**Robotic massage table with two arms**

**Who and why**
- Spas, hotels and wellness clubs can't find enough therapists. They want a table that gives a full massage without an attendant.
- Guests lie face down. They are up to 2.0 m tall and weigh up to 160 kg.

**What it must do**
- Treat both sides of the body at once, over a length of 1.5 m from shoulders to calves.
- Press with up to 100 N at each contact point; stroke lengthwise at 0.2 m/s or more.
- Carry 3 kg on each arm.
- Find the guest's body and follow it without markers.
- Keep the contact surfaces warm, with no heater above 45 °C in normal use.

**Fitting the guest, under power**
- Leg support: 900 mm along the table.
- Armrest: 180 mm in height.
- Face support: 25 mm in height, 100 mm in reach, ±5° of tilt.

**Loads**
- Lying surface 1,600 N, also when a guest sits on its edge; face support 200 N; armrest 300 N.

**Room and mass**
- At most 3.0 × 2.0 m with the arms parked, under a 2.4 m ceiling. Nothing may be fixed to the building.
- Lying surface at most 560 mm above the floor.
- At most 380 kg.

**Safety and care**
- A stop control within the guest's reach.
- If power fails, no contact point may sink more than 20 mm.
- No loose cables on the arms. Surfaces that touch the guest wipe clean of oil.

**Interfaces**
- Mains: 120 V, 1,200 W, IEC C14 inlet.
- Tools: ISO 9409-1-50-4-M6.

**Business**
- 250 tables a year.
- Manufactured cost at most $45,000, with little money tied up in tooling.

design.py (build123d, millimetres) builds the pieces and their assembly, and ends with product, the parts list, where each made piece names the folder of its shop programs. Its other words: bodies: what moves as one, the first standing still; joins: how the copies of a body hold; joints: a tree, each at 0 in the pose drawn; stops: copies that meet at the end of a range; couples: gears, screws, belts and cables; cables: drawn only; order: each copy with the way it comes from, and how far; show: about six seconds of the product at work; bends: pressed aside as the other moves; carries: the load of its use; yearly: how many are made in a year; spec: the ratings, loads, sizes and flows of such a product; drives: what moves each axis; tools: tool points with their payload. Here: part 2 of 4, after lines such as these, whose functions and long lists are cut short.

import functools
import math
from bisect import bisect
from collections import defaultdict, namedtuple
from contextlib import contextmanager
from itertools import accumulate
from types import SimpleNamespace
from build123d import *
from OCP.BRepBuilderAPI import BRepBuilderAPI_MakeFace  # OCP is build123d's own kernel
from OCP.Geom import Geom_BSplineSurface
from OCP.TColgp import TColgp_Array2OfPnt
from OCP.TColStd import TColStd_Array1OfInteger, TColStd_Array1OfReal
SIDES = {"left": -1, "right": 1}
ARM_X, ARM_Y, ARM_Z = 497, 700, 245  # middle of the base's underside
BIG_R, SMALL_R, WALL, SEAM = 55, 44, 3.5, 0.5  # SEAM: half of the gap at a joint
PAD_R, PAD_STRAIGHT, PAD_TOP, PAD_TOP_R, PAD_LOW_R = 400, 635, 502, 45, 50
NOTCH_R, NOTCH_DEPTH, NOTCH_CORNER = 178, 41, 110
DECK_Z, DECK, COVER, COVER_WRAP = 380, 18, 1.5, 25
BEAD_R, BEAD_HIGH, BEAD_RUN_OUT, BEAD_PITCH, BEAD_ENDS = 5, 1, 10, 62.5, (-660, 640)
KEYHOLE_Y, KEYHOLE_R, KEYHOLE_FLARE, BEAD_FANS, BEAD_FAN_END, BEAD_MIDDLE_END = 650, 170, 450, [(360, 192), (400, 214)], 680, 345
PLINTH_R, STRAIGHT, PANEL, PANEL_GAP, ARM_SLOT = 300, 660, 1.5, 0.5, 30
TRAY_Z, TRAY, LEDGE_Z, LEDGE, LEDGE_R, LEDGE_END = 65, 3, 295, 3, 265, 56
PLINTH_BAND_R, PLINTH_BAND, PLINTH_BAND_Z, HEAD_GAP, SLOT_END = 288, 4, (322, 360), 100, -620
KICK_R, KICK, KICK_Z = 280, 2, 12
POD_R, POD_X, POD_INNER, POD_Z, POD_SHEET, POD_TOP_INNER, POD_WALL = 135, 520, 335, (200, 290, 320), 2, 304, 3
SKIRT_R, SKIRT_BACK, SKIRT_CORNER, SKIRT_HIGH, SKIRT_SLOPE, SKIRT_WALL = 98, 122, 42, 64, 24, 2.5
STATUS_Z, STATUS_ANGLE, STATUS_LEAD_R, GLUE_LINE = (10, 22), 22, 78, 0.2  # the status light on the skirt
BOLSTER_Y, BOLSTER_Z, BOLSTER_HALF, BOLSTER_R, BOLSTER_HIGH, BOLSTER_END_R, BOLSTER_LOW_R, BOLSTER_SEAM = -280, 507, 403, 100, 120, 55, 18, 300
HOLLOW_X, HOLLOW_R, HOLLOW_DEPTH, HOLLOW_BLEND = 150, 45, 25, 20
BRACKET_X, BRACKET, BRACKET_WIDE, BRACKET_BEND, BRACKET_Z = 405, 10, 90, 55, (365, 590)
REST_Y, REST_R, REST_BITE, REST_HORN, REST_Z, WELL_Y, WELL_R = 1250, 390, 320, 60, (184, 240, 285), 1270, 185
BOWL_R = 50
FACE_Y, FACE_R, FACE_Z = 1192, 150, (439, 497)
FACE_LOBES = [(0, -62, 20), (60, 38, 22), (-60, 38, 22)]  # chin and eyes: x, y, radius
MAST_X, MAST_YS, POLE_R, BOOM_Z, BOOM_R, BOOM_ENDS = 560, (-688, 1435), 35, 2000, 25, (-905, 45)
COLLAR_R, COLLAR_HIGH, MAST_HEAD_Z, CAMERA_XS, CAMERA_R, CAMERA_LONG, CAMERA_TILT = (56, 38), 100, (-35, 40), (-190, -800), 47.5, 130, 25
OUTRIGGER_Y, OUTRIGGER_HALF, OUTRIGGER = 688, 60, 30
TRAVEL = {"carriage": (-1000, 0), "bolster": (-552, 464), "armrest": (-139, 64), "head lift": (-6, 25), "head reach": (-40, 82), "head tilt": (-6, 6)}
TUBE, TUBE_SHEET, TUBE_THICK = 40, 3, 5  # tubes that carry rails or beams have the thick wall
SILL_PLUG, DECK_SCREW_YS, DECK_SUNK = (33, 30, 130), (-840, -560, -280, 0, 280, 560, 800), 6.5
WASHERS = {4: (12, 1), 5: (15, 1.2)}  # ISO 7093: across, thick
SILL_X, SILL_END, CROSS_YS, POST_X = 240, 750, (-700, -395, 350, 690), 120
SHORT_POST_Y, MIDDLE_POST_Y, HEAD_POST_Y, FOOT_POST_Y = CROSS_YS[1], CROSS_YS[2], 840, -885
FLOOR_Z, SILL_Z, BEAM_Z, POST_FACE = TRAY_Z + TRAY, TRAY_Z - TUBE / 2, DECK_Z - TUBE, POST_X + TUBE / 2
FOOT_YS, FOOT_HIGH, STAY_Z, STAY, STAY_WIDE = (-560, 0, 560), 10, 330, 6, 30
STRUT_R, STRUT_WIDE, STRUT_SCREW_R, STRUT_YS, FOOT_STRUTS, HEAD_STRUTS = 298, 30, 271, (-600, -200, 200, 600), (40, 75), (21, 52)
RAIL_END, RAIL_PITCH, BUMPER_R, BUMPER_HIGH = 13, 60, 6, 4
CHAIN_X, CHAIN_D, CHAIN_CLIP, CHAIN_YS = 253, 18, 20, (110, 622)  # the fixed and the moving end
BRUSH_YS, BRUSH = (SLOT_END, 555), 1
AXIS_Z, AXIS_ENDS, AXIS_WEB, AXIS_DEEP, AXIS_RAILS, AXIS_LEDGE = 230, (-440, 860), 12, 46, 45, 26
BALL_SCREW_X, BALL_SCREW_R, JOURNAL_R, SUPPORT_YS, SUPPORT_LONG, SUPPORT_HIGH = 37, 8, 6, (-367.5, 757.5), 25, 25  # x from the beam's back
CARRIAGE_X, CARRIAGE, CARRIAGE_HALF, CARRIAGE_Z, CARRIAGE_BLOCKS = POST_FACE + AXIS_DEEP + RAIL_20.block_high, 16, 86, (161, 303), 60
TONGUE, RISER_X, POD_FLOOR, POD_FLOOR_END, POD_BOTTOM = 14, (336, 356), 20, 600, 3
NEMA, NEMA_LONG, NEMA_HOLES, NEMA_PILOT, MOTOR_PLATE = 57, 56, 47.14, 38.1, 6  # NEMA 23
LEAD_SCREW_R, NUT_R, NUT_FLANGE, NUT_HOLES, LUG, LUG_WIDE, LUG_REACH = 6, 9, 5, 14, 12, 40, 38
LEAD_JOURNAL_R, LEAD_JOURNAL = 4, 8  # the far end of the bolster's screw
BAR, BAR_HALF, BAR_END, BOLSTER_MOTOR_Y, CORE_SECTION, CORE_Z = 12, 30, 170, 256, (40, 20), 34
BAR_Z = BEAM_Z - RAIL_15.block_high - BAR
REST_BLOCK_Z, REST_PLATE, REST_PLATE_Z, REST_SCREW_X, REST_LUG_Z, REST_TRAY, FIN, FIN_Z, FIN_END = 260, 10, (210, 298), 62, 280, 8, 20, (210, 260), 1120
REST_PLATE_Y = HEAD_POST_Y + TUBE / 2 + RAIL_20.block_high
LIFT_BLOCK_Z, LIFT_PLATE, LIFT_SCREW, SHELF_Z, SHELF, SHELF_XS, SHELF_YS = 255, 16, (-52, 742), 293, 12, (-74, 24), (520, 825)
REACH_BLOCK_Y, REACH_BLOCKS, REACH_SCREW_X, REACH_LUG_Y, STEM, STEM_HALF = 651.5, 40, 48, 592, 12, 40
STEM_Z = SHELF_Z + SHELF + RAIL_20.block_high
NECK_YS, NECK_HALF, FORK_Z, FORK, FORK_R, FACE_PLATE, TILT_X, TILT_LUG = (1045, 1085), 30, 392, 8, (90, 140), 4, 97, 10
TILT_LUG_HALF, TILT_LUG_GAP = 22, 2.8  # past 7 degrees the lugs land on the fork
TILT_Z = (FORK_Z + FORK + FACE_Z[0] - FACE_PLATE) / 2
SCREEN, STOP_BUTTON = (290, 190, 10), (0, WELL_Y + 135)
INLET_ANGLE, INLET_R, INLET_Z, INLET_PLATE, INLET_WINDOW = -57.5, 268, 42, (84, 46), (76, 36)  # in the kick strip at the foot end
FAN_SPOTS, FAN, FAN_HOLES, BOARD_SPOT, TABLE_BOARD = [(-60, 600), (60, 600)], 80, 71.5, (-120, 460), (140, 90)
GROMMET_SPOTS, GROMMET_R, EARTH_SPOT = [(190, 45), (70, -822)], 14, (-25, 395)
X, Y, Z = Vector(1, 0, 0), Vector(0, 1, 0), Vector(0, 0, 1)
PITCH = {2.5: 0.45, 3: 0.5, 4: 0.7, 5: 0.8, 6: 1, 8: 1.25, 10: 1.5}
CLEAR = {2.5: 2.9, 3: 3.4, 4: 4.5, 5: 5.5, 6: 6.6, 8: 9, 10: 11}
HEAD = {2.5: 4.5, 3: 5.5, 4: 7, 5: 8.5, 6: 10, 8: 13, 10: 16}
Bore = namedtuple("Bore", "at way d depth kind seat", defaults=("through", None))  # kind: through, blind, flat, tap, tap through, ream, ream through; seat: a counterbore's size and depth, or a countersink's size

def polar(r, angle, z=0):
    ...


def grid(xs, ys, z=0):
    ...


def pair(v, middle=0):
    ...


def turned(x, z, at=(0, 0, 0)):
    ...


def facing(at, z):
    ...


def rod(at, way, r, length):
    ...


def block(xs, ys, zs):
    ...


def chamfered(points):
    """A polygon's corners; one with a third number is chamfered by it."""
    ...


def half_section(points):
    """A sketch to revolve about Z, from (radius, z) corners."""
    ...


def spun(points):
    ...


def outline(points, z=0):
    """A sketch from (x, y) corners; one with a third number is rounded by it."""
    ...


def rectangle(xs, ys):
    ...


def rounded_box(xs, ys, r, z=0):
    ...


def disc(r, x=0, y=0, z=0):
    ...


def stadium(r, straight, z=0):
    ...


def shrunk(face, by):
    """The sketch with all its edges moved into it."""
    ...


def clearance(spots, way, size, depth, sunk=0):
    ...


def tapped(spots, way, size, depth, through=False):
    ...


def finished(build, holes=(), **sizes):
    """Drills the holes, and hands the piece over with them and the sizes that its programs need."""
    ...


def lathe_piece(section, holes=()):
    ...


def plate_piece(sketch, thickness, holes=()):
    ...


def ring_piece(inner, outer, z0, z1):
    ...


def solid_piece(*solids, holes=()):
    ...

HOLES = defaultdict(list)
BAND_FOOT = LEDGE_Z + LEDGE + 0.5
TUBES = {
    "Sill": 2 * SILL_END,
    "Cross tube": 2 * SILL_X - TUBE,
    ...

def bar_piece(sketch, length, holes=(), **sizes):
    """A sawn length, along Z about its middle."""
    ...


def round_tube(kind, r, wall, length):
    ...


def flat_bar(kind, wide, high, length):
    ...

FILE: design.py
def make_foot_nut():
    return lathe_piece([(0, 0), (15, 0, 1), (15, 12, 0.5), (0, 12)], tapped([Z * 12], -Z, 10, 12, True))


def make_sill_plug():
    """Welded into the sill, so that the outrigger's screws clamp solid steel."""
    return flat_bar("Sill plug", *SILL_PLUG)


def make_tray():
    vents = [disc(FAN / 2 - 2, x, y) for x, y in FAN_SPOTS]
    return plate_piece(stadium(PLINTH_R - PANEL, STRAIGHT).cut(*vents, *(disc(GROMMET_R, x, y) for x, y in GROMMET_SPOTS)), TRAY, HOLES["Tray"])


def make_inlet_plate():
    opening = rounded_box(pair(24.3), pair(14.3), 1)  # IEC 60320 C14 inlet with fuse and switch
    return plate_piece(rectangle(pair(INLET_PLATE[0] / 2), pair(INLET_PLATE[1] / 2)) - opening, TRAY, HOLES["Inlet plate"])


def stretches(r, straight, start, end):
    """The parts of a stadium's rim between two distances from the middle of its +X side: from, to, a frame at the part's start, and whether it is curved."""
    bend, parts = math.pi * r, []
    laps = [(-straight - bend, bend, (0, -straight), 180, True), (-straight, 2 * straight, (0, -straight), 0, False), (straight, bend, (0, straight), 0, True), (straight + bend, 2 * straight, (0, straight), 180, False)]
    for first, long, middle, angle, curved in laps:
        a, b = max(start, first), min(end, first + long)
        if b - a > 0.001:
            parts.append((a, b, Pos(*middle) * Rot(0, 0, angle) * (Rot(0, 0, math.degrees((a - first) / r)) if curved else Pos(0, a - first)), curved))
    return parts


def sector(inner, outer, angle):
    arc = lambda r: Edge.make_circle(r, start_angle=0, end_angle=angle)
    return Face(Wire([arc(outer), Edge.make_line(polar(outer, angle), polar(inner, angle)), arc(inner), Edge.make_line(X * inner, X * outer)]))


def rolled_piece(outer, thickness, straight, span, high, notches=(), holes=()):
    """A strip that follows a stadium's rim. span and notches are measured along its middle; a notch has its lower and upper edge too."""
    r = outer - thickness / 2

    def plan(start, end, grow=0):
        sides = pair(thickness / 2 + grow, r)
        return [at * (sector(*sides, math.degrees((b - a) / r)) if curved else outline([(sides[0], 0), (sides[1], 0), (sides[1], b - a), (sides[0], b - a)])) for a, b, at, curved in stretches(r, straight, start, end)]

    with BuildPart() as piece:
        extrude(plan(*span), high, dir=Z)
        for start, end, low, top in notches:
            extrude([Pos(0, 0, low) * f for f in plan(start, end, 1)], top - low, dir=Z, mode=Mode.SUBTRACT)
    return finished(piece, holes, r=r, thickness=thickness, straight=straight, span=span, high=high, notches=notches)


def round_the_end(outer, thickness, gap):
    """Distance along a strip from the middle of the side to where it stops short of the table's centre plane."""
    r = outer - thickness / 2
    return STRAIGHT + r * math.acos(gap / 2 / r)


def make_kick_strip(mast_side):
    end, r = round_the_end(KICK_R, KICK, PANEL_GAP), KICK_R - KICK / 2
    near, far = OUTRIGGER_Y - OUTRIGGER_HALF - 2, STRAIGHT + r * math.asin((OUTRIGGER_Y + OUTRIGGER_HALF + 2 - STRAIGHT) / r)
    floor = TRAY_Z - OUTRIGGER - KICK_Z - 1
    window = (*pair(INLET_WINDOW[0] / 2, r * math.radians(INLET_ANGLE) - STRAIGHT), *pair(INLET_WINDOW[1] / 2, INLET_Z - KICK_Z))
    return rolled_piece(KICK_R, KICK, STRAIGHT, (-end, end), TRAY_Z - KICK_Z, [(-far, -near, floor, TRAY_Z), (near, far, floor, TRAY_Z), window] if mast_side else [])


def make_plinth_band(side):
    """At the foot end it comes down to the ledge; along the side it leaves a slot for the carriage."""
    ends = (-round_the_end(PLINTH_BAND_R, PLINTH_BAND, PANEL_GAP), round_the_end(PLINTH_BAND_R, PLINTH_BAND, HEAD_GAP))
    along = lambda a, b: sorted((side * a, side * b))
    return rolled_piece(PLINTH_BAND_R, PLINTH_BAND, STRAIGHT, along(*ends), PLINTH_BAND_Z[1] - BAND_FOOT, [(*along(SLOT_END, ends[1] + 1), -1, PLINTH_BAND_Z[0] - BAND_FOOT)])


def make_band_stay(post):
    """From a post out to the band."""
    fields = {"middle": ((POST_FACE, PLINTH_R), pair(STAY_WIDE / 2, MIDDLE_POST_Y)), "head": ((POST_FACE, PLINTH_R), pair(STAY_WIDE / 2, HEAD_POST_Y)), "foot": (pair(STAY_WIDE / 2), (-STRAIGHT - PLINTH_R, FOOT_POST_Y - TUBE / 2))}
    return plate_piece((rectangle(*fields[post]) & stadium(PLINTH_BAND_R - PLINTH_BAND, STRAIGHT)).face(), STAY)


def make_foot_panel():
    r = PLINTH_R - PANEL / 2
    return rolled_piece(PLINTH_R, PANEL, STRAIGHT, (STRAIGHT + PANEL_GAP, STRAIGHT + math.pi * r - PANEL_GAP), LEDGE_Z + LEDGE - TRAY_Z, holes=HOLES["Foot panel"])


def make_head_panel():
    return rolled_piece(PLINTH_R, PANEL, STRAIGHT, (STRAIGHT + PANEL_GAP, round_the_end(PLINTH_R, PANEL, ARM_SLOT)), LEDGE_Z + LEDGE - TRAY_Z, holes=HOLES["Head panel"])


def folded_piece(corners, thickness, radius, wide, holes=(), round_end=False):
    """A strip along Y, folded square; corners (x, z) follow its outer face anticlockwise."""
    points = [Vector(x, 0, z) for x, z in corners]
    inward = [(b - a).normalized().cross(Y) * thickness for a, b in zip(points, points[1:])]
    inner = [p + (inward[max(k - 1, 0)] + inward[k] if 0 < k < len(inward) else inward[min(k, len(inward) - 1)]) for k, p in enumerate(points)]
    side = lambda line, r: [(p.X, p.Z, r) if 0 < k < len(line) - 1 else (p.X, p.Z) for k, p in enumerate(line)]
    with BuildPart() as piece:
        extrude(Plane.XZ * outline(side(points, radius + thickness) + side(inner, radius)[::-1]), wide / 2, both=True)
        if round_end:
            fillet(piece.edges().filter_by(Axis.X).group_by(Axis.Z)[-1], wide / 2 - 1)
    return finished(piece, holes, corners=points, thickness=thickness, radius=radius, wide=wide, round_end=round_end)


def make_side_panel():
    top = LEDGE_Z + PANEL
    return folded_piece([(PLINTH_R, TRAY_Z), (PLINTH_R, top), (LEDGE_R, top)], PANEL, PANEL, 2 * (STRAIGHT - PANEL_GAP), HOLES["Side panel"])


def make_strut():
    inner = STRUT_SCREW_R - 6
    return folded_piece([(inner, FLOOR_Z), (STRUT_R, FLOOR_Z), (STRUT_R, LEDGE_Z), (inner, LEDGE_Z)], TRAY, TRAY, STRUT_WIDE, HOLES["Strut"])


def make_side_ledge():
    return plate_piece(rectangle((LEDGE_R, PLINTH_R - 2 * PANEL), pair(STRAIGHT - PANEL_GAP)), LEDGE - PANEL, HOLES["Side ledge"])


def make_end_ledge(kind):
    return plate_piece(sector(LEDGE_R, PLINTH_R - PANEL, LEDGE_END if kind == "Head ledge" else 180), LEDGE, HOLES[kind])


# ================================================================ table: cushions
def cushion(plan, zs, top, low, wall=0.0):
    """A sketch raised from zs[0] to zs[1]; top and low are the radii at its outer edge and at its opening. wall: how far inside the cover's face."""
    with BuildPart() as body:
        extrude(Pos(0, 0, zs[0] + wall) * shrunk(plan, wall), zs[1] - zs[0] - 2 * wall, dir=Z)
        for end, radii in ((-1, top), (0, low)):
            for k, r in enumerate(radii):
                face = body.faces().filter_by(Plane.XY).sort_by(Axis.Z)[end]
                fillet((face.inner_wires()[0] if k else face.outer_wire()).edges(), r - wall)
    return body.part.solid()


def above(z):
    return block(pair(2000), pair(2000), (z, z + 500))


def bitten(sketch, bite, corner):
    face = (sketch - bite).face()
    return face.fillet_2d(corner, [v for v in face.vertices() if bite.outer_wire().distance_to(v) < 0.01 and abs(v.X) > 1])


def pad_plan():
    return bitten(stadium(PAD_R, PAD_STRAIGHT), disc(NOTCH_R, 0, PAD_STRAIGHT + PAD_R - NOTCH_DEPTH + NOTCH_R), NOTCH_CORNER)


def bead_lines():
    """A loop, a middle line, a keyhole under the chest, and two lines on each side that fan out round it."""
    half, (foot, head) = 4 * BEAD_PITCH, BEAD_ENDS
    start = lambda x: Vector(x, foot - math.sqrt((half - BEAD_R - BEAD_RUN_OUT - 2) ** 2 - x * x))
    flare = Vector(BEAD_PITCH + KEYHOLE_FLARE, KEYHOLE_Y - math.sqrt((KEYHOLE_FLARE + KEYHOLE_R) ** 2 - (KEYHOLE_FLARE + BEAD_PITCH) ** 2))
    throat, cheek = flare - X * KEYHOLE_FLARE, Y * KEYHOLE_Y + (flare - Y * KEYHOLE_Y).normalized() * KEYHOLE_R
    side = [Edge.make_line(start(BEAD_PITCH), throat), Edge.make_tangent_arc(throat, Y, cheek)]
    crown = Edge.make_three_point_arc(cheek, Y * (KEYHOLE_Y + KEYHOLE_R), (-cheek.X, cheek.Y))
    lines = [(Pos(0, (foot + head) / 2) * stadium(half, (head - foot) / 2)).outer_wire(), Wire([Edge.make_line(start(0), Y * BEAD_MIDDLE_END)]), Wire([*side, crown, *(e.mirror(Plane.YZ) for e in side[::-1])])]
    for k, (y, x) in enumerate(BEAD_FANS, 2):
        a, b = Vector(k * BEAD_PITCH, y), Vector(x, BEAD_FAN_END)
        out = Edge.make_tangent_arc(a, Y, (a + b) / 2)
        fan = Wire([Edge.make_line(start(a.X), a), out, Edge.make_tangent_arc(out @ 1, out % 1, b)])
        lines += [fan, fan.mirror(Plane.YZ)]
    return lines


@functools.cache
def pad_body(wall=0.0):
    run_out = lambda at, way: Edge.make_tangent_arc(at, way, at + way * BEAD_RUN_OUT - Z * (BEAD_HIGH + 0.5))
    lines = [w if w.is_closed else Wire([run_out(w @ 0, -(w % 0)), *w.edges(), run_out(w @ 1, w % 1)]) for w in bead_lines()]
    beads = [Solid.sweep(Face(Wire.make_circle(BEAD_R - wall, Plane(w @ 0, x_dir=(w % 0).cross(Z), z_dir=w % 0))), w).moved(Pos(0, 0, PAD_TOP + BEAD_HIGH - BEAD_R)) for w in lines]
    return cushion(pad_plan(), (DECK_Z - COVER, PAD_TOP), [PAD_TOP_R], [PAD_LOW_R], wall).fuse(*beads)


def deck_plan():
    return shrunk(pad_plan(), PAD_LOW_R)


def make_deck():
    return plate_piece(deck_plan(), DECK, HOLES["Deck"])


def make_pad_foam():
    with BuildPart() as foam:
        add(pad_body(COVER))
        extrude(Pos(0, 0, DECK_Z) * deck_plan(), DECK, dir=Z, mode=Mode.SUBTRACT)
    return finished(foam)


def skived(sketch, way):
    """Cuts an opening with a skived edge in a cover; the sketch lies on the cover's inner face."""
    sketch = sketch if sketch.normal_at().dot(way) > 0 else -sketch
    return Solid.extrude_taper(sketch, way * 2 * COVER, 50).fuse(Solid.extrude(sketch, -way))


def pad_underside():
    """What the cover leaves bare under the deck."""
    return skived(Pos(0, 0, DECK_Z) * shrunk(pad_plan(), PAD_LOW_R + COVER_WRAP), -Z)


def pad_rim(wall=0.0):
    return cushion(pad_plan(), (DECK_Z - COVER, PAD_TOP), [], [PAD_LOW_R], wall)


def make_pad_cover(top):
    seam = above(PAD_TOP - PAD_TOP_R)
    return solid_piece((pad_body() & seam) - pad_body(COVER) if top else pad_rim() - seam - pad_rim(COVER) - pad_underside())


@functools.cache
def bolster_body(wall=0.0):
    r, middle = BOLSTER_R - wall, BOLSTER_HIGH - BOLSTER_R
    with BuildPart() as body:
        with BuildSketch(Plane.YZ):
            with BuildLine():
                Polyline((r, middle), (r, wall), (-r, wall), (-r, middle))
                ThreePointArc((r, middle), (0, middle + r), (-r, middle))
            make_face()
        extrude(amount=BOLSTER_HALF - wall, both=True)
        fillet([e for f in body.faces().filter_by(Axis.X) for e in f.edges() if e.center().Z > wall + 1], BOLSTER_END_R - wall)
        fillet(body.faces().sort_by(Axis.Z)[0].edges(), BOLSTER_LOW_R - wall)
        with Locations(*[Pos(x, 0, BOLSTER_HIGH - HOLLOW_DEPTH + HOLLOW_R) * Rot(90, 0, 90) for x in pair(HOLLOW_X)]):
            Cylinder(HOLLOW_R + wall, 3 * BOLSTER_R, mode=Mode.SUBTRACT)
        fillet([e for e in body.edges(Select.LAST) if e.geom_type == GeomType.BSPLINE], HOLLOW_BLEND - wall)
    return body.part.solid()


def bolster_core(half):
    return block(pair(half), pair(CORE_SECTION[0] / 2), pair(CORE_SECTION[1] / 2, CORE_Z))


def bolster_underside():
    return skived(rounded_box(pair(BOLSTER_HALF - 70), pair(30), 20, COVER), -Z)


def bolster_end_opening():
    return skived(Plane.YZ.offset(BOLSTER_HALF - COVER) * rounded_box(pair(CORE_SECTION[0] / 2 + 4), pair(CORE_SECTION[1] / 2 + 4, CORE_Z), 6), X)


def make_bolster_foam():
    return solid_piece(bolster_body(COVER) - bolster_core(BRACKET_X))


def make_bolster_cover(end):
    part = block((BOLSTER_SEAM, BRACKET_X) if end else pair(BOLSTER_SEAM), pair(200), (-1, 200))
    return solid_piece((bolster_body() & part).cut(bolster_body(COVER), bolster_end_opening(), bolster_underside()))


def make_bolster_core():
    return flat_bar("Bolster core", *CORE_SECTION, 2 * BRACKET_X)


def make_bolster_bracket():
    outer = BRACKET_X + BRACKET
    return folded_piece([(BAR_END - 20, BRACKET_Z[0]), (outer, BRACKET_Z[0]), (outer, BRACKET_Z[1])], BRACKET, BRACKET_BEND, BRACKET_WIDE, HOLES["Bolster bracket"], True)


def make_bracket_pad():
    """It hides the bracket's screws."""
    low, high, half = BRACKET_Z[0] + BRACKET + BRACKET_BEND, BRACKET_Z[1] - 3, BRACKET_WIDE / 2 - 3
    return plate_piece(outline([(-half, low, 5), (half, low, 5), (half, high, half - 1), (-half, high, half - 1)]), 3)


def rest_plan():
    return bitten(disc(REST_R, 0, REST_Y), disc(REST_BITE, 0, STRAIGHT), REST_HORN)


@functools.cache
def rest_body(wall=0.0):
    return cushion((rest_plan() - disc(WELL_R, 0, WELL_Y)).face(), (REST_Z[0], REST_Z[2]), [36, 20], [], wall)


def make_armrest_foam():
    return solid_piece(rest_body(COVER) & above(REST_Z[1]))


def make_armrest_cover():
    return solid_piece((rest_body() & above(REST_Z[1])) - rest_body(COVER))


def bowl_body(wall=0.0):
    return cushion(rest_plan(), (REST_Z[0], REST_Z[2]), [], [BOWL_R], wall)


def make_armrest_bowl():
    slot = block(pair(ARM_SLOT / 2), (STRAIGHT + REST_BITE - 5, STRAIGHT + REST_BITE + 25), (FIN_Z[0] - 2, REST_Z[2]))
    return solid_piece((bowl_body() - above(REST_Z[1])).cut(bowl_body(POD_WALL), slot), holes=HOLES["Armrest bowl"])


def make_armrest_tray():
    return plate_piece(shrunk(rest_plan(), POD_WALL + 0.6).cut(disc(11.15, *STOP_BUTTON), disc(8, 0, WELL_Y)), REST_TRAY, HOLES["Armrest tray"])  # 22 mm panel hole for the stop button


def make_armrest_fin():
    """Drawn in the table's centre plane: y, z."""
    under, out = REST_Z[1] - REST_TRAY, STRAIGHT + REST_BITE - 10
    return plate_piece(outline([(REST_PLATE_Y + REST_PLATE, FIN_Z[0]), (FIN_END, FIN_Z[0], 10), (FIN_END, under), (out, under, 6), (out - 25, FIN_Z[1], 10), (REST_PLATE_Y + REST_PLATE, FIN_Z[1])]), FIN, HOLES["Armrest fin"])


def face_opening():
    """Three lobes, for chin and eyes, with the cushion swelling between them."""
    with BuildSketch() as opening:
        with BuildLine():
            for (x, y, r), (u, v, _) in zip(FACE_LOBES, FACE_LOBES[1:] + FACE_LOBES[:1]):
                a, b = Vector(x, y), Vector(u, v)
                SagittaArc(a, b, 12)
        make_face()
        offset(amount=FACE_LOBES[1][2])
    return opening.face()


def face_plan():
    return (disc(FACE_R) - face_opening()).face()


@functools.cache
def face_body(wall=0.0):
    return cushion(face_plan(), (FACE_Z[0] - COVER, FACE_Z[1]), [34, 24], [20], wall)


def make_face_foam():
    return solid_piece(face_body(COVER))


def make_face_cover():
    return solid_piece((face_body() & above(FACE_Z[0] + 1)) - face_body(COVER))


def make_face_plate():
    return plate_piece((disc(FACE_R - 20) - shrunk(face_opening(), -COVER)).face(), FACE_PLATE, HOLES["Face plate"])


# ================================================================ table: carriages and pods
def make_rail_beam():
    """An extrusion with two hollow ledges for the rails, and a channel for the ball screw between them; x = 0 is its back."""
    inner, outer = pair(AXIS_LEDGE / 2, AXIS_RAILS)
    half = [(0, outer, 2), (AXIS_DEEP, outer, 1), (AXIS_DEEP, inner, 1), (AXIS_WEB, inner, 2)]
    corners = half + [(x, -y, r) for x, y, r in half[::-1]]
    hollows = [[(x, y, 3) for x, y in [(5, v - 8), (24, v - 8), (24, v + 8), (5, v + 8)]] for v in pair(AXIS_RAILS)]
    return bar_piece(outline(corners).cut(*map(outline, hollows)), AXIS_ENDS[1] - AXIS_ENDS[0], HOLES["Rail beam"], profile={"type": "polygon", "outline": corners, "holes": hollows})


def make_servo_plate():
    return plate_piece(rounded_box((0, BALL_SCREW_X + 33), pair(AXIS_RAILS + AXIS_LEDGE / 2), 4) - disc(25.05, BALL_SCREW_X), 10, HOLES["Servo plate"])  # 60 mm servo flange, 50 mm pilot


def make_nut_block():
    """Its origin lies on the ball screw."""
    return plate_piece(rounded_box((-23, CARRIAGE_X - POST_FACE - BALL_SCREW_X), pair(21), 2) - disc(14.05), 30, HOLES["Nut block"])


def make_carriage_plate():
    return plate_piece(rounded_box(pair(CARRIAGE_HALF), CARRIAGE_Z, 3), CARRIAGE, HOLES["Carriage plate"])


def make_carriage_tongue():
    return plate_piece(rounded_box((CARRIAGE_X, RISER_X[1]), pair(CARRIAGE_HALF), 3), TONGUE, HOLES["Carriage tongue"])


def make_carriage_riser():
    return flat_bar("Carriage riser", RISER_X[1] - RISER_X[0], CARRIAGE_Z[1] - ARM_Z, 2 * CARRIAGE_HALF)


def make_pod_floor():
    corners = [(RISER_X[0], -CARRIAGE_HALF, 3), (POD_FLOOR_END, -CARRIAGE_HALF, 60), (POD_FLOOR_END, CARRIAGE_HALF, 60), (RISER_X[0], CARRIAGE_HALF, 3)]
    return plate_piece(outline(corners) - disc(45, ARM_X), POD_FLOOR, HOLES["Pod floor"])


def pod_plan(r, inner):
    return (disc(r, POD_X) + rectangle((inner, POD_X), pair(r))).face()


def make_pod_skirt():
    leg = POD_X - POD_INNER
    return rolled_piece(POD_R, POD_SHEET, leg, (0, 2 * leg + math.pi * (POD_R - POD_SHEET / 2)), POD_Z[1] - POD_Z[0] - GLUE_LINE)


def make_pod_bottom():
    return plate_piece(pod_plan(POD_R - POD_SHEET, POD_INNER), POD_BOTTOM, HOLES["Pod bottom"])


def dome(plan, high, slope, radius, wall, below):
    """A thermoformed shape with sloping sides. Its plan lies at z = 0."""
    inset = wall / math.cos(math.radians(slope)) - below * math.tan(math.radians(slope))
    with BuildPart() as body:
        extrude(Pos(0, 0, -below) * shrunk(plan, inset), high - wall + below, dir=Z, taper=slope)
        fillet(body.faces().sort_by(Axis.Z)[-1].edges(), radius - wall)
    return body.part.solid()


def pod_top_body(wall=0.0, below=0):
    leg = (POD_X - POD_TOP_INNER) / 2 + 5
    return dome(Pos(POD_X - leg) * stadium(POD_R + 1, leg).rotate(Axis.Z, 90), POD_Z[2] - POD_Z[1], 3, 7, wall, below)


def make_pod_top():
    shell = (pod_top_body() & block((POD_TOP_INNER, 700), pair(200), (0, 50))).cut(pod_top_body(POD_WALL), rod(X * ARM_X, Z, BIG_R + 5, 50))
    return solid_piece(shell, holes=HOLES["Pod top"] + [Bore(Vector(ARM_X + STATUS_LEAD_R, 0, POD_Z[2] - POD_Z[1]), -Z, 8, POD_WALL)])


def skirt_body(wall=0.0, below=0):
    plan = (disc(SKIRT_R) + outline([(0, -SKIRT_R), (0, SKIRT_R), (-SKIRT_BACK, SKIRT_R, SKIRT_CORNER), (-SKIRT_BACK, -SKIRT_R, SKIRT_CORNER)])).face()
    return dome(plan, SKIRT_HIGH, SKIRT_SLOPE, 9, wall, below)


SKIRT_OUT = X.rotate(Axis.Y, -SKIRT_SLOPE)


def on_skirt(z, out=0.0):
    return Vector(SKIRT_R - z * math.tan(math.radians(SKIRT_SLOPE)), 0, z) + SKIRT_OUT * out


def make_base_skirt():
    return solid_piece(skirt_body().cut(skirt_body(SKIRT_WALL), rod(Vector(), Z, BIG_R + 1.5, 99)), holes=[Bore(on_skirt(sum(STATUS_Z) / 2), -SKIRT_OUT, 6, SKIRT_WALL + 0.5)])


def make_status_light():
    low, high = STATUS_Z
    corners = [on_skirt(z, out) for z, out in [(low, 0.1), (low + 0.5, 1.5), (high - 0.5, 1.5), (high, 0.1)]]
    with BuildPart() as light:
        revolve(half_section([(p.X, p.Z) for p in corners]).rotate(Axis.Z, -STATUS_ANGLE / 2), Axis.Z, STATUS_ANGLE)
    return finished(light)


# ================================================================ table: bolster, armrest and headrest slides
def make_nut_lug():
    """Its origin lies on the lead screw, and its foot toward -Y."""
    half = LUG_WIDE / 2
    return plate_piece(outline([(-half, -LUG_REACH, 1), (half, -LUG_REACH, 1), (half, half, 12), (-half, half, 12)]) - disc(NUT_R + 0.1), LUG, HOLES["Nut lug"])


def make_bolster_motor_plate():
    return plate_piece(rectangle(pair(POST_X - TUBE / 2), pair(NEMA / 2)) - disc(NEMA_PILOT / 2 + 0.2), MOTOR_PLATE, HOLES["Bolster motor plate"])


def make_cross_bar():
    return flat_bar("Cross bar", 2 * BAR_HALF, BAR, 2 * BAR_END)

def make_bolster_riser():
    return flat_bar("Bolster riser", 20, 2 * BAR_HALF, BRACKET_Z[0] - BAR_Z - BAR)


def make_armrest_plate():
    return plate_piece((rounded_box(pair(POST_FACE + 2), REST_PLATE_Z, 4) - rounded_box(pair(STEM_HALF + 5), (FIN_Z[1], 400), 8)).face(), REST_PLATE, HOLES["Armrest plate"])


def make_lift_plate():
    return plate_piece(rounded_box(pair(POST_FACE - 1), (LIFT_BLOCK_Z - 22, SHELF_Z), 3), LIFT_PLATE, HOLES["Lift plate"])


def make_shelf():
    return plate_piece(rounded_box(SHELF_XS, SHELF_YS, 2) - disc(NUT_R + 0.1, *LIFT_SCREW), SHELF, HOLES["Shelf"])


def make_reach_motor_plate():
    """Its origin lies on the lead screw."""
    return plate_piece(rounded_box((-REACH_SCREW_X - 25, NEMA / 2 + 1), pair(NEMA / 2 + 1), 4) - disc(NEMA_PILOT / 2 + 0.2), MOTOR_PLATE, HOLES["Reach motor plate"])


def make_head_stem():
    back, wing = REACH_LUG_Y - 20, REACH_SCREW_X + LUG_WIDE / 2
    return plate_piece(outline([(-STEM_HALF, back, 5), (wing, back, 5), (wing, REACH_LUG_Y + 20, 10), (STEM_HALF, REACH_LUG_Y + 45, 10), (STEM_HALF, NECK_YS[1], 8), (-STEM_HALF, NECK_YS[1], 8)]), STEM, HOLES["Head stem"])


def make_head_neck():
    return flat_bar("Head neck", 2 * NECK_HALF, NECK_YS[1] - NECK_YS[0], FORK_Z - STEM_Z - STEM)


def make_head_fork():
    """It leaves the view through the cushion free."""
    inner, outer = FORK_R
    body = disc(outer) + rounded_box(pair(NECK_HALF), (NECK_YS[0] - FACE_Y, 0), 4)
    return plate_piece((body - disc(inner) - rectangle(pair(outer), (32, outer))).face(), FORK, HOLES["Head fork"])


def tilt_block(kind, half, foot, top):
    """Its origin lies on the tilt axis, and its foot toward -Y."""
    return plate_piece(outline([(-half, foot, 1), (half, foot, 1), (half, top, 1), (-half, top, 1)]), TILT_LUG, HOLES[kind] + [Bore(Z * TILT_LUG, -Z, 8, TILT_LUG, "ream through")])


def make_pivot_block():
    return tilt_block("Pivot block", 15, FORK_Z + FORK - TILT_Z, 10)


def make_tilt_lug():
    """It hangs from the face plate. A hand's push tips it on to the fork, and so passes the servo by."""
    return tilt_block("Tilt lug", TILT_LUG_HALF, TILT_Z + FACE_PLATE - FACE_Z[0], TILT_Z - FORK_Z - FORK - TILT_LUG_GAP)


def make_tilt_pin():
    return lathe_piece([(0, 0), (6, 0, 0.3), (6, 2), (4 - 0.02, 2), (4 - 0.02, 3 + 2 * TILT_LUG, 0.5), (0, 3 + 2 * TILT_LUG)])


# ================================================================ table: masts
def make_outrigger(kind):
    root, y = SILL_X + TUBE / 2, MAST_YS[kind == "Head outrigger"]
    near, far = pair(OUTRIGGER_HALF, math.copysign(OUTRIGGER_Y, y))
    left, right = pair(OUTRIGGER_HALF, MAST_X)
    if kind == "Foot outrigger":
        corners = [(root, near), (right, near, OUTRIGGER_HALF - 1), (right, far, OUTRIGGER_HALF - 1), (root, far)]
    else:
        corners = [(root, near), (root + 140, near, 120), (right, 1100, 200), (right, y + OUTRIGGER_HALF, OUTRIGGER_HALF - 1), (left, y + OUTRIGGER_HALF, OUTRIGGER_HALF - 1), (left, 1125, 80), (root + 65, far, 30), (root, far)]
    return plate_piece(outline(corners), OUTRIGGER, HOLES[kind] + [Bore(Vector(MAST_X, y, OUTRIGGER), -Z, 16, OUTRIGGER)])


COLLAR_FLOOR, POLE_WALL, BOOM_WALL, CAMERA_OFFSET, CAMERA_DROP, CAMERA_SEAT, CAMERA_RIM = 14, 3, 2, 80, 85, 20, 10
POLE_LONG = BOOM_Z + MAST_HEAD_Z[0] - TRAY_Z - COLLAR_FLOOR


def make_mast_collar():
    bore = POLE_R + 0.05
    return lathe_piece([(8, 0), (COLLAR_R[0], 0, 0.5), (COLLAR_R[0], 10), (COLLAR_R[1], COLLAR_HIGH), (bore, COLLAR_HIGH, 0.5), (bore, COLLAR_FLOOR), (8, COLLAR_FLOOR)], HOLES["Mast collar"])


def make_pole():
    return round_tube("Pole", POLE_R, POLE_WALL, POLE_LONG)


def make_mast_head():
    """Its origin lies on the boom's axis."""
    (low, high), spigot = MAST_HEAD_Z, POLE_R - POLE_WALL - 0.05
    section = [(0, high), (POLE_R, high, 2), (POLE_R, low, 0.3), (spigot, low), (spigot, low - 50, 1), (10, low - 50, 0.5), (10, -10), (0, -10)]
    return lathe_piece(section, [Bore(X * POLE_R, -X, 2 * BOOM_R + 0.1, 2 * POLE_R), *HOLES["Mast head"]])


def make_boom(kind):
    return round_tube(kind, BOOM_R, BOOM_WALL, BOOM_ENDS[1] - BOOM_ENDS[0])


def make_boom_cap():
    return lathe_piece([(0, 3), (BOOM_R, 3, 1), (BOOM_R, 0), (BOOM_R - BOOM_WALL - 0.05, 0), (BOOM_R - BOOM_WALL - 0.05, -6, 0.5), (0, -6)])


def make_camera_stub():
    """From inside the boom's wall to inside the pod's; its bore is eased for the cable."""
    near, far = BOOM_R, CAMERA_OFFSET - CAMERA_R
    return lathe_piece([(5, near - 6, 1.5), (9.97, near - 6, 0.5), (9.97, near), (13, near, 0.3), (13, far, 0.3), (9.97, far), (9.97, far + 6, 0.5), (5, far + 6, 1.5)])


def make_camera_pod():
    """A cup that opens toward -Z; its origin lies level with the stub."""
    top, mouth = CAMERA_LONG - CAMERA_DROP, -CAMERA_DROP
    section = [(0, top), (CAMERA_R, top, 2), (CAMERA_R, mouth, 0.5), (CAMERA_R - 2.5, mouth, 0.5), (CAMERA_R - 2.5, mouth + CAMERA_SEAT), (CAMERA_R - 4, mouth + CAMERA_SEAT), (CAMERA_R - 4, top - 4), (0, top - 4)]
    return lathe_piece(section, [Bore(X * CAMERA_R, -X, 20, 6), *HOLES["Camera pod"]])


# ================================================================ bought parts, to their outside sizes
SCREW_LENGTHS = (5, 6, 8, 10, 12, 14, 16, 20, 25, 30, 35, 40, 45, 50, 55, 60, 65, 70, 75, 80)


def make_screw(standard, size, length):
    r, tip = size / 2, 0.1 * size
    heads = {"ISO4762": [(r, 0), (HEAD[size] / 2, 0), (HEAD[size] / 2, size, tip), (0, size)], "ISO10642": [(r, -0.62 * size), (1.12 * size, 0), (0, 0)], "ISO4026": [(r, 0), (0, 0)]}
    top = heads[standard][-1][1]
    with BuildPart() as screw:
        revolve(half_section([(0, -length), (r, -length, tip), *heads[standard]]), Axis.Z)
        with BuildSketch(Plane.XY.offset(top)):
            RegularPolygon({"ISO4762": 0.4, "ISO10642": 0.31, "ISO4026": 0.25}[standard] * size, 6, major_radius=False)
        extrude(amount=-0.4 * size, mode=Mode.SUBTRACT)
    return screw.part


def make_dowel(size, length):
    return lathe_piece([(0, 0), (size / 2, 0, 0.1 * size), (size / 2, length, 0.1 * size), (0, length)])


def make_levelling_foot():
    return lathe_piece([(0, 0), (22, 0), (22, 5), (9, FOOT_HIGH), (5, FOOT_HIGH), (5, 55, 1), (0, 55)])


def rail_section(rail, grow=0.0):
    r, h = rail.size / 2 + grow, rail.high + grow
    half = [(r, 0), (r, 0.3 * rail.high), (r - 2, 0.45 * rail.high), (r - 2, 0.6 * rail.high), (r, 0.75 * rail.high), (r, h - 1.5), (r - 1.5, h)]
    return Plane.YZ * outline(half + [(-y, z) for y, z in half[::-1]])


def make_rail(kind, rail, length):
    with BuildPart() as piece:
        extrude(rail_section(rail), length / 2, both=True)
    return finished(piece, HOLES[kind])


def make_rail_block(rail):
    with BuildPart() as piece:
        add(block(pair(rail.block_long / 2), pair(rail.block_wide / 2), (rail.gap, rail.block_high)))
        extrude(rail_section(rail, 0.05), rail.block_long, both=True, mode=Mode.SUBTRACT)
    return finished(piece, HOLES[f"Block {rail.size}"])


def make_bumper(rail):
    return ring_piece(CLEAR[rail.screw] / 2, BUMPER_R, 0, BUMPER_HIGH)


def make_ball_screw():
    """z = 0 is the middle of the fixed support."""
    far = SUPPORT_YS[1] - SUPPORT_YS[0]
    r, near = JOURNAL_R - 0.02, SUPPORT_LONG / 2 + 0.1  # shoulder and lock nut clamp the support's bearings, which aren't drawn
    return lathe_piece([(0, -41), (5, -41, 0.5), (5, -23), (r, -23), (r, near), (BALL_SCREW_R, near), (BALL_SCREW_R, far - near), (r, far - near), (r, far + near, 0.5), (0, far + near)])


def make_ball_nut():
    with BuildPart() as nut:
        revolve(half_section([(BALL_SCREW_R + 0.05, -10), (24, -10), (24, 0), (14, 0), (14, 32), (BALL_SCREW_R + 0.05, 32)]), Axis.Z)
        Box(60, 40, 100, mode=Mode.INTERSECT)
    return finished(nut, HOLES["Ball nut"])


def make_screw_support():
    """Its origin lies on the screw, and its foot toward -X."""
    corners = [(-SUPPORT_HIGH, -30), (8, -30), (8, -17), (18, -17), (18, 17), (8, 17), (8, 30), (-SUPPORT_HIGH, 30)]
    return bar_piece(outline(corners) - disc(JOURNAL_R), SUPPORT_LONG, HOLES["Screw support"])


def make_coupling():
    return lathe_piece([(5, 0), (16, 0, 1), (16, -41, 1), (7, -41), (7, -20), (5, -20)])


def make_lock_nut():
    return plate_piece(rounded_box(pair(9.5), pair(9.5), 4) - disc(JOURNAL_R), 8)


def motor_case(kind, side, long, corner, pilot, pilot_high, bore):
    """The flange is at z = 0, and the body behind it."""
    square = lambda cut: outline(chamfered([(x * side / 2, y * side / 2, cut) for x, y in [(-1, -1), (1, -1), (1, 1), (-1, 1)]]))
    with BuildPart() as case:
        extrude(square(1), 8, dir=-Z)
        extrude(square(corner), long, dir=-Z)
        extrude(disc(pilot / 2), pilot_high, dir=Z)
        extrude(disc(bore + 0.05, z=pilot_high), long - 10, dir=-Z, mode=Mode.SUBTRACT)
    return finished(case, HOLES[kind])


def make_servo_case():
    return motor_case("Servo case", 60, 130, 18, 50, 3, 7)


def make_servo_shaft():
    return ring_piece(0, 7, -116, 30)


def make_stepper_case(kind):
    return motor_case(kind, NEMA, NEMA_LONG, 1, NEMA_PILOT, 1.6, LEAD_SCREW_R)


def make_lead_screw(length, journal):
    end = [(LEAD_SCREW_R, length - journal, 0.8), (LEAD_JOURNAL_R, length - journal), (LEAD_JOURNAL_R, length, 0.5)] if journal else [(LEAD_SCREW_R, length, 0.8)]
    return lathe_piece([(0, -44), (LEAD_SCREW_R, -44), *end, (0, length)])


def make_lead_nut():
    bore = LEAD_SCREW_R + 0.05
    return lathe_piece([(bore, -NUT_FLANGE), (18, -NUT_FLANGE), (18, 0), (NUT_R, 0), (NUT_R, 15), (bore, 15)], HOLES["Lead nut"])


def make_screw_bush():
    """Slit, so that its small flange snaps through the wall."""
    bore, seat = LEAD_JOURNAL_R + 0.05, LEAD_JOURNAL_R + 1
    return solid_piece(spun([(bore, 0.8), (seat + 2, 0.8), (seat + 2, 0), (seat, 0), (seat, -TUBE_SHEET - 0.2), (seat + 0.5, -TUBE_SHEET - 0.2), (seat - 0.3, -TUBE_SHEET - 1.6), (bore, -TUBE_SHEET - 1.6)]) - block((0, 9), pair(1.6), pair(9)))


def make_tilt_servo():
    """Its origin lies on the tilt axis, in the face toward the lug."""
    low = FORK_Z + FORK - TILT_Z
    return solid_piece(block((0, 32), (-26, 20), (low, 12)) - rod(Vector(), X, 4.05, 20), holes=HOLES["Tilt servo"])


def make_tilt_shaft():
    return solid_piece(rod(X * 19, -X, 3.98, 20 + TILT_LUG) - block((-20, -0.5), (3, 5), pair(5)))


CASES = {"Arm controller": (483, 355, 89), "Computer": (200, 180, 70), "Supply 48 V": (124, 225, 41), "Supply 24 V": (115, 215, 30), "Safety relay": (45, 100, 75), "Mains terminals": (90, 40, 40)}
CASE_EAR = 12


def make_case(kind):
    wide, long, high = CASES[kind]
    with BuildPart() as case:
        extrude(rounded_box(pair(wide / 2), pair(long / 2), 2), high)
        extrude(rounded_box(pair(wide / 2), pair(long / 2 + CASE_EAR), 2), 2)
    return finished(case, HOLES[kind])


def make_fan():
    with BuildPart() as fan:
        extrude(rounded_box(pair(FAN / 2), pair(FAN / 2), 4), 25)
        extrude(disc(FAN / 2 - 2) - disc(17), 25, mode=Mode.SUBTRACT)
        with PolarLocations(27, 7):
            Box(24, 2, 25, align=(Align.CENTER, Align.CENTER, Align.MIN))
    return finished(fan, HOLES["Fan"])


def make_mains_inlet():
    """Its flange lies on z = 0, and its socket opens toward +Z."""
    return solid_piece(block(pair(35), pair(16), (0, 3)).fuse(block(pair(23.8), pair(13.8), (-50, 0))) - block((-21, -1), pair(12), (-14, 3)), holes=HOLES["Mains inlet"])


def make_cord_connector():
    return solid_piece(block((-20.8, -1.2), pair(11.8), (-14, 3)).fuse(block((-21, -1), pair(13), (3, 38))))


def make_table_board():
    return plate_piece(rounded_box(pair(TABLE_BOARD[0] / 2), pair(TABLE_BOARD[1] / 2), 3), 1.6, HOLES["Table board"])


def make_spacer():
    return ring_piece(CLEAR[3] / 2, 3, 0, 8)


def make_grommet():
    r = GROMMET_R
    return lathe_piece([(r - 3, -2, 0.5), (r + 1.2, -2, 0.8), (r + 1.2, 0), (r + 0.1, 0), (r + 0.1, TRAY), (r + 3, TRAY), (r + 3, TRAY + 2, 0.5), (r - 3, TRAY + 2, 0.5)])


def make_weld_stud():
    return lathe_piece([(0, 0), (7, 0), (7, 1), (2, 1), (2, 8, 0.4), (0, 8)])


def make_earth_lug():
    return plate_piece(rounded_box((-4, 16), pair(4), 2) - disc(2.15), 1)


def make_earth_nut():
    return plate_piece(RegularPolygon(3.5, 6, major_radius=False).face() - disc(2), 3.2)


def make_washer(size, outside, thickness):
    return ring_piece(size / 2 + 0.15, outside / 2, 0, thickness)


def make_bowl_post():
    """Its stud is at z = 0, and its body below."""
    long = REST_Z[1] - REST_TRAY - REST_Z[0] - POD_WALL
    with BuildPart() as post:
        with BuildSketch():
            RegularPolygon(3.5, 6, major_radius=False)
        extrude(amount=-long)
        extrude(disc(2), REST_TRAY - 1, dir=Z)
    return finished(post, HOLES["Bowl post"])


def make_chain_clip():
    """The chain runs through it along Y; it stands on z = 0."""
    half = CHAIN_CLIP / 2
    body = block(pair(half), pair(8), (0, CHAIN_CLIP)).fuse(block((0, half + 9), pair(8), (0, 3)))
    return solid_piece(body - rod((0, -9, half), Y, CHAIN_D / 2 + 0.1, 18), holes=HOLES["Chain clip"])


def make_slot_brush():
    """It hangs behind the band, and its bristles give way to the carriage."""
    return solid_piece(block((-BRUSH, 0), pair((BRUSH_YS[1] - BRUSH_YS[0]) / 2), (BAND_FOOT + 1, PLINTH_BAND_Z[0] + 7)))


def make_mains_plug():
    return solid_piece(block((0, 35), pair(13), (0, 22)).fuse(*(rod((35, y, 11), X, 2, 17) for y in pair(6.5))))


def make_light_strip():
    return solid_piece(block(pair(5), pair(600), (0, 6)))


def make_home_switch():
    return solid_piece(block(pair(6), pair(15), (0, 8)), holes=HOLES["Home switch"])


def make_screen():
    return plate_piece(rounded_box(pair(SCREEN[0] / 2), pair(SCREEN[1] / 2), 10), SCREEN[2], HOLES["Screen"])


def make_stop_button():
    return lathe_piece([(0, -38), (11, -38), (11, 0), (15, 0), (15, 8), (10, 8), (10, 14), (20, 14), (20, 20), (13, 25), (0, 26)])


def make_button_nut():
    return ring_piece(11, 15, -6, 0)


def make_speaker():
    return lathe_piece([(0, 0), (20, 0), (20, 12, 2), (16, 12), (6, 9), (0, 10)])


def make_camera():
    """z = 0 is the shoulder that it sits on."""
    with BuildPart() as camera:
        revolve(half_section([(0, 40), (30, 40), (30, 0), (CAMERA_R - 2.55, 0), (CAMERA_R - 2.55, -CAMERA_RIM), (33, -CAMERA_RIM), (33, -CAMERA_SEAT + 4), (0, -CAMERA_SEAT + 4)]), Axis.Z)
        with Locations(*[(x, 0, -CAMERA_SEAT + 4) for x in (-20, 0, 20)]):
            Cylinder(6, 3, mode=Mode.SUBTRACT)
    return finished(camera, HOLES["Camera"])


def make_ring_light():
    return ring_piece(33.1, CAMERA_R - 2.6, -CAMERA_SEAT + 3, -CAMERA_RIM)


# ================================================================ layout: where each copy stands, what holds it, and in which order it goes in
Copy = namedtuple("Copy", "name kind place body")
HERE = Location()
PLACES, BODIES, SCREWS = defaultdict(list), defaultdict(list, frame=[]), {}
JOINS, JOINTS, COUPLES, STOPS, MOTORS, CABLES, TOOLS, BENDS, EARTHS, STEPS, FURTHER = [], [], [], [], [], [], [], [], [], [[]], []


def spot(place, point=(0, 0, 0)):
    return (place * Pos(Vector(point))).position


def aim(place, way):
    return spot(place, way) - place.position


def xyz(v):
    return [round(c, 4) + 0 for c in v]


def lay(kind, place, body="frame"):
    PLACES[kind].append(place)
    BODIES[body].append(f"{kind}-{len(PLACES[kind])}")
    return Copy(BODIES[body][-1], kind, place, body)


def moves(way, travel):
    """way: where it comes from, or a list of straight moves outward."""
    if isinstance(way, list) or FURTHER:
        return {"path": [xyz(v) for v in (way if isinstance(way, list) else [way.normalized() * travel]) + FURTHER]}
    return {"from": xyz(way.normalized()), "travel": travel}


@contextmanager
def by_way_of(*further):
    """What is fitted within makes these moves too, to get out of the chassis."""
    FURTHER.extend(further)
    yield
    FURTHER.clear()


def put(copies, way, travel=150):
    STEPS[-1].append({"put": [c.name for c in copies], **moves(way, travel)})
    return copies


def join(copy, how, *others):
    JOINS.extend([copy.name, other.name, how] for other in others)


def fit(kind, place, way, travel=150, body="frame", **joins):
    """Puts one copy in; joins names, for each kind of join, the copies that it is joined to."""
    copy = put([lay(kind, place, body)], way, travel)[0]
    for how, others in joins.items():
        join(copy, how, *(others if isinstance(others, list) else [others]))
    return copy


@contextmanager
def aside(name, way, travel=150):
    """What is fitted within is built on the bench, and goes in as one."""
    STEPS.append([])
    yield
    steps = STEPS.pop()
    STEPS[-1] += [{"group": name, "steps": steps}, {"put": ["@" + name], **moves(way, travel)}]


def bore(copy, hole):
    """Gives the copy's piece a hole that is stated in the product's frame."""
    back = copy.place.inverse()
    hole = hole._replace(at=Vector(xyz(spot(back, hole.at))), way=Vector(xyz(aim(back, hole.way))))
    middle = lambda h: h.at + h.way * h.depth / 2
    end = lambda h: h.at + h.way * h.depth
    same = [h for h in HOLES[copy.kind] if min((middle(hole) - middle(h)).length, (hole.at - h.at).length, (end(hole) - end(h)).length) < 0.01]
    if all(h.depth < hole.depth for h in same):
        HOLES[copy.kind] = [h for h in HOLES[copy.kind] if h not in same] + [hole]


def screws(size, length, frame, spots, way, body, standard="ISO4762", clear=5):
    kind = {"ISO4762": "Screw", "ISO10642": "Countersunk screw", "ISO4026": "Set screw"}[standard] + f" M{size:g}x{length}"
    SCREWS[kind] = (standard, size, length)
    return put([lay(kind, frame * facing(p, -way), body) for p in spots], aim(frame, -way), length + clear)


def bolt(size, spots, way, through, into, frame=HERE, wall=None, sunk=0, flush=False, engage=1.5, access=0):
    """Screws with all their holes, set with medium threadlocker. spots lie on the first face; through lists each copy with its thickness; wall: the thread runs through so much; access: how deep in a tube the head lies."""
    grip = sum(thick for _, thick in through) - sunk
    length = next(n for n in SCREW_LENGTHS if n >= grip + min(wall or 99, engage * size) - 0.01)
    down = aim(frame, way)
    for p in spots:
        at = spot(frame, p)
        for k, (copy, thick) in enumerate(through):
            hole = clearance([at], down, size, thick, 0 if k else sunk)[0]
            if "washer" not in copy.kind:
                bore(copy, hole._replace(seat=(round(2.24 * size + 0.1, 1), 0)) if flush and not k else hole)
            at += down * thick
        bore(into, tapped([at], down, size, wall or math.ceil(length - grip + 1.5 * PITCH[size] + 0.1), bool(wall))[0])
    return screws(size, length, frame, [Vector(p) + way * (sunk + 0.05 * flush) for p in spots], way, through[0][0].body, "ISO10642" if flush else "ISO4762", sunk + access + 5)


def bolt_on_washers(size, spots, way, through, into, frame=HERE, **words):
    """Large washers spread the heads' load on wood and plastics."""
    for p in spots:
        washer = fit(f"Large washer M{size}", frame * facing(p, -way), aim(frame, -way), 20, through[0][0].body)
        thick = WASHERS[size][1]
        bolt(size, [Vector(p) - way * thick], way, [(washer, thick), *through], into, frame, **words)


def earth_stud(kind, sheet, frame):
    """A stud on the sheet's bare face, with the wire's lug under a nut."""
    up = aim(frame, Z)
    fit(kind, frame, up, 15, weld=sheet)
    EARTHS.append(fit("Earth lug", frame * Pos(0, 0, 1), up, 15))
    fit("Toothed washer", frame * Pos(0, 0, 2), up, 15)
    fit("Earth nut", frame * Pos(0, 0, 2.5), up, 15)


def set_screw(size, length, frame, tip, way, copy, outside):
    """Its tip bears at tip; the piece's face lies outside further back."""
    bore(copy, tapped([spot(frame, tip - way * outside)], aim(frame, way), size, outside + 0.8, True)[0])
    return screws(size, length, frame, [tip - way * length], way, copy.body, "ISO4026")


def joint(name, kind, on, body, at, axis, travel=None, **more):
    JOINTS.append({"name": name, "type": kind, "on": on, "moves": body, "at": xyz(at), "axis": xyz(axis), **({"range": list(travel)} if travel else {}), **more})


def motor(name, fixed, moving, rated, peak, speed, brake=True):
    MOTORS.append({"joint": name, "by": [fixed.name, moving.name], "rated": rated, "peak": peak, "speed": speed, "brake": brake})


def gearing(follower, driver, ratio, *between):
    COUPLES.append({"follows": follower, "drive": driver, "ratio": ratio, "between": [c.name for c in between], "unit": True})


def on(body, frame, *points):
    return [(body, spot(frame, p)) for p in points]


def fixed(*points):
    return on("frame", HERE, *points)


def cable(d, *runs, finish="black rubber"):
    """Straight from point to point, with the corners rounded to three and a half diameters."""
    way = [stop for run in runs for stop in run]
    legs = [b[1] - a[1] for a, b in zip(way, way[1:])]
    through = [(*way[0], legs[0])]
    for k, (body, p) in enumerate(way[1:-1]):
        before, after = legs[k : k + 2]
        room = min(before.length * (0.48 if k else 0.95), after.length * (0.48 if k < len(legs) - 2 else 0.95))
        back = min(max(3.5 * d * math.tan(math.radians(before.get_angle(after)) / 2), 1), room)
        through += [(body, p - before.normalized() * back, before), (body, p + after.normalized() * back, after)]
    CABLES.append({"d": d, "finish": finish, "through": [[body, xyz(p), xyz(v.normalized())] for body, p, v in through + [(*way[-1], legs[-1])]]})


# ---------------------------------------------------------------- chassis
def weld_chassis():
    t = SimpleNamespace()
    tube = lambda kind, middle, along, way, *to: fit(kind, turned(X if along is not X else Y, along, middle), way, 300, weld=list(to))
    upright = lambda kind, x, y, tray: fit(kind, turned(-X if x < 0 else X, Z, (x, y, FLOOR_Z + TUBES[kind] / 2)), Z, 300, weld=tray)
    t.sills = [tube("Sill", (-SILL_X, 0, SILL_Z), Y, Z)]
    crosses = [tube("Cross tube", (0, y, SILL_Z), X, Z, t.sills[0]) for y in CROSS_YS]
    t.sills.append(tube("Sill", (SILL_X, 0, SILL_Z), Y, Z, *crosses))
    spurs = [tube("Head spur", (x, (CROSS_YS[3] + HEAD_POST_Y + TUBE) / 2, SILL_Z), Y, Z, crosses[3]) for x in pair(POST_X)]
    spurs.append(tube("Foot spur", (0, (CROSS_YS[0] + FOOT_POST_Y - TUBE) / 2, SILL_Z), Y, Z, crosses[0]))
    for sill in t.sills:
        for y in FOOT_YS:
            under = Vector(sill.place.position.X, y, TRAY_Z - TUBE)
            bore(sill, clearance([under], Z, 10, TUBE_SHEET)[0])
            fit("Foot nut", Pos(under - Z * 12), -Z, 20, weld=sill)
    t.plugs = {y: fit("Sill plug", turned(X, Y, (SILL_X + TUBE / 2 - TUBE_SHEET - SILL_PLUG[0] / 2, math.copysign(SILL_END - SILL_PLUG[2] / 2, y), SILL_Z)), Y * y, 140, weld=t.sills[1]) for y in MAST_YS}
    t.tray = fit("Tray", Pos(0, 0, TRAY_Z), Z, weld=t.sills + crosses + spurs)
    out = polar(1, INLET_ANGLE)
    t.inlet_plate = fit("Inlet plate", turned(Z.cross(out), out, polar(INLET_R, INLET_ANGLE, INLET_Z) - Y * STRAIGHT), -Z, 60, weld=t.tray)
    fit("Left kick strip", Pos(0, 0, KICK_Z) * Rot(0, 0, 180), -X, 320, weld=t.tray)
    fit("Right kick strip", Pos(0, 0, KICK_Z), X, 320, weld=t.tray)
    t.posts = {s: [upright(kind, s * POST_X, y, t.tray) for kind, y in (("Short post", SHORT_POST_Y), ("Middle post", MIDDLE_POST_Y), (f"{side.capitalize()} head post", HEAD_POST_Y))] for side, s in SIDES.items()}
    foot_post = upright("Foot post", 0, FOOT_POST_Y, t.tray)
    t.beams = {s: tube("Top beam", (s * POST_X, (HEAD_POST_Y + FOOT_POST_Y - TUBE) / 2, BEAM_Z + TUBE / 2), Y, Z, *t.posts[s][1:]) for s in (-1, 1)}
    t.bridge = tube("Foot bridge", (0, FOOT_POST_Y, BEAM_Z + TUBE / 2), X, Z, foot_post, *t.beams.values())
    t.motor_plate = fit("Bolster motor plate", turned(X, -Y, (0, BOLSTER_MOTOR_Y, BAR_Z + BAR + LUG_REACH)), Z, weld=list(t.beams.values()))
    foot_stay, t.bands = fit("Foot stay", Pos(0, 0, STAY_Z), -Y, weld=foot_post), {}
    for side, s in SIDES.items():
        stays = [fit(kind, handed(s, STAY_Z, STAY), X * s, weld=post) for kind, post in zip(("Middle stay", "Head stay"), t.posts[s][1:])]
        t.bands[s] = fit(f"{side.capitalize()} band", Pos(0, 0, BAND_FOOT) * Rot(0, 0, 90 - 90 * s), X * s, 320, weld=stays + [foot_stay])
    for s, band in t.bands.items():
        fit("Light strip", turned(Z, -X * s, (s * (PLINTH_BAND_R - PLINTH_BAND), 0, PLINTH_BAND_Z[1] - 7)), Z, 50, glue=band)  # on its adhesive back
    put([lay("Levelling foot", Pos(x, y)) for x in pair(SILL_X) for y in FOOT_YS], -Z, 60)
    return t


def handed(side, z, high):
    """A piece of the right side serves the left one upside down."""
    return Pos(0, 0, z) if side > 0 else Pos(0, 0, z + high) * Rot(0, 180, 0)


def guide(name, kind, rail, frame, blocks, base, wall, body, end=1, out=()):
    """A rail along the frame's X with its blocks, and a bumper under its first and last screw. The blocks go on over the end that end names. A long rail has a screw in every second hole."""
    low, high = TRAVEL[name.removeprefix("left ").removeprefix("right ")]
    first, last = low + blocks[0] - rail.block_long / 2 - RAIL_END, high + blocks[-1] + rail.block_long / 2 + RAIL_END
    RAILS[kind] = (rail, last - first)
    middle, inset = (first + last) / 2, RAIL_END - BUMPER_R
    count = int((last - first - 2 * inset - 40) // RAIL_PITCH) + 1
    count, step = (count - 1 + count % 2, 2) if count > 8 else (count, 1)
    holes = [Vector(middle + (k - (count - 1) / 2) * RAIL_PITCH, 0, rail.high) for k in range(count)]
    spots = [Vector(first + inset, 0, rail.high), *holes[::step], Vector(last - inset, 0, rail.high)]
    way_off = lambda x: [aim(frame, X * ((last if end > 0 else first) - x + end * (rail.block_long / 2 + 20))), aim(frame, Z * 40)]
    with by_way_of(*out):
        bar = fit(kind, frame * Pos(middle, 0), aim(frame, Z), 20, base.body)
        for hole in clearance([spot(frame, p) for p in holes], aim(frame, -Z), rail.screw, rail.high, rail.sunk):
            bore(bar, hole)
        bolt(rail.screw, spots[1:-1], -Z, [(bar, rail.high)], base, frame, wall, rail.sunk)
        runners = [fit(f"Block {rail.size}", frame * Pos(x, 0), way_off(x), body=body) for x in blocks[::end]][::end]
        for p, at, runner in ((spots[0], low, runners[0]), (spots[-1], high, runners[-1])):
            bumper = fit(f"Bumper {rail.size}", frame * Pos(p), aim(frame, Z), 20, base.body)
            bolt(rail.screw, [p + Z * BUMPER_HIGH], -Z, [(bumper, BUMPER_HIGH), (bar, rail.high)], base, frame, wall)
            STOPS.append({"joint": name, "at": at, "between": [runner.name, bumper.name]})
    return runners


def bolt_to_blocks(plate, thick, rail, runners, sunk=0):
    for runner in runners:
        bolt(rail.block_screw, grid(pair(rail.holes[1] / 2), pair(rail.holes[0] / 2), rail.block_high + thick), -Z, [(plate, thick)], runner, runner.place, sunk=sunk, engage=1)


RAILS, LEAD_SCREWS = {}, {}


def lead_nut(frame, holder, thick):
    """The nut's flange lies on the frame's XY plane, toward the motor."""
    nut = fit("Lead nut", frame, aim(frame, -Z), 30, holder.body)
    bolt(4, grid(pair(NUT_HOLES), [0], -NUT_FLANGE), Z, [(nut, NUT_FLANGE)], holder, frame, thick)
    return nut


def nut_lug(frame, plate, thick):
    lug = fit("Nut lug", frame, aim(frame, Y), 60, plate.body)
    bolt(5, grid(pair(12), [-LUG_REACH - thick], LUG / 2), Y, [(plate, thick)], lug, frame)
    return lead_nut(frame, lug, LUG)


def stepper(name, frame, length, mount, thick, standing=False, journal=0):
    """A stepper whose shaft is the lead screw. It stands on its back, or hangs behind a plate."""
    kind = name.capitalize() + " screw"
    LEAD_SCREWS[kind] = (length, journal)
    case, screw = put([lay("Stepper case", frame, mount.body), lay(kind, frame, name + " screw")], aim(frame, Z if standing else -Z), 330 if standing else length + 10)
    bolt(4, grid(pair(NEMA_HOLES / 2), pair(NEMA_HOLES / 2), -NEMA_LONG - thick if standing else thick), Z if standing else -Z, [(mount, thick)], case, frame)
    return case, screw


def screw_slide(name, axis, case, screw, nut, newtons, speed, **more):
    """A trapezoidal screw of 2 mm lead locks itself, and needs no brake. The driver stops when its encoder lags, as against a hand."""
    joint(name, "slide", case.body, nut.body, nut.place.position, axis, TRAVEL[name], **more)
    joint(screw.body, "hinge", case.body, screw.body, case.place.position, -axis)
    gearing(screw.body, name, 360 / 2, screw, nut)
    motor(name, case, screw, newtons, round(1.2 * newtons), speed, brake=False)
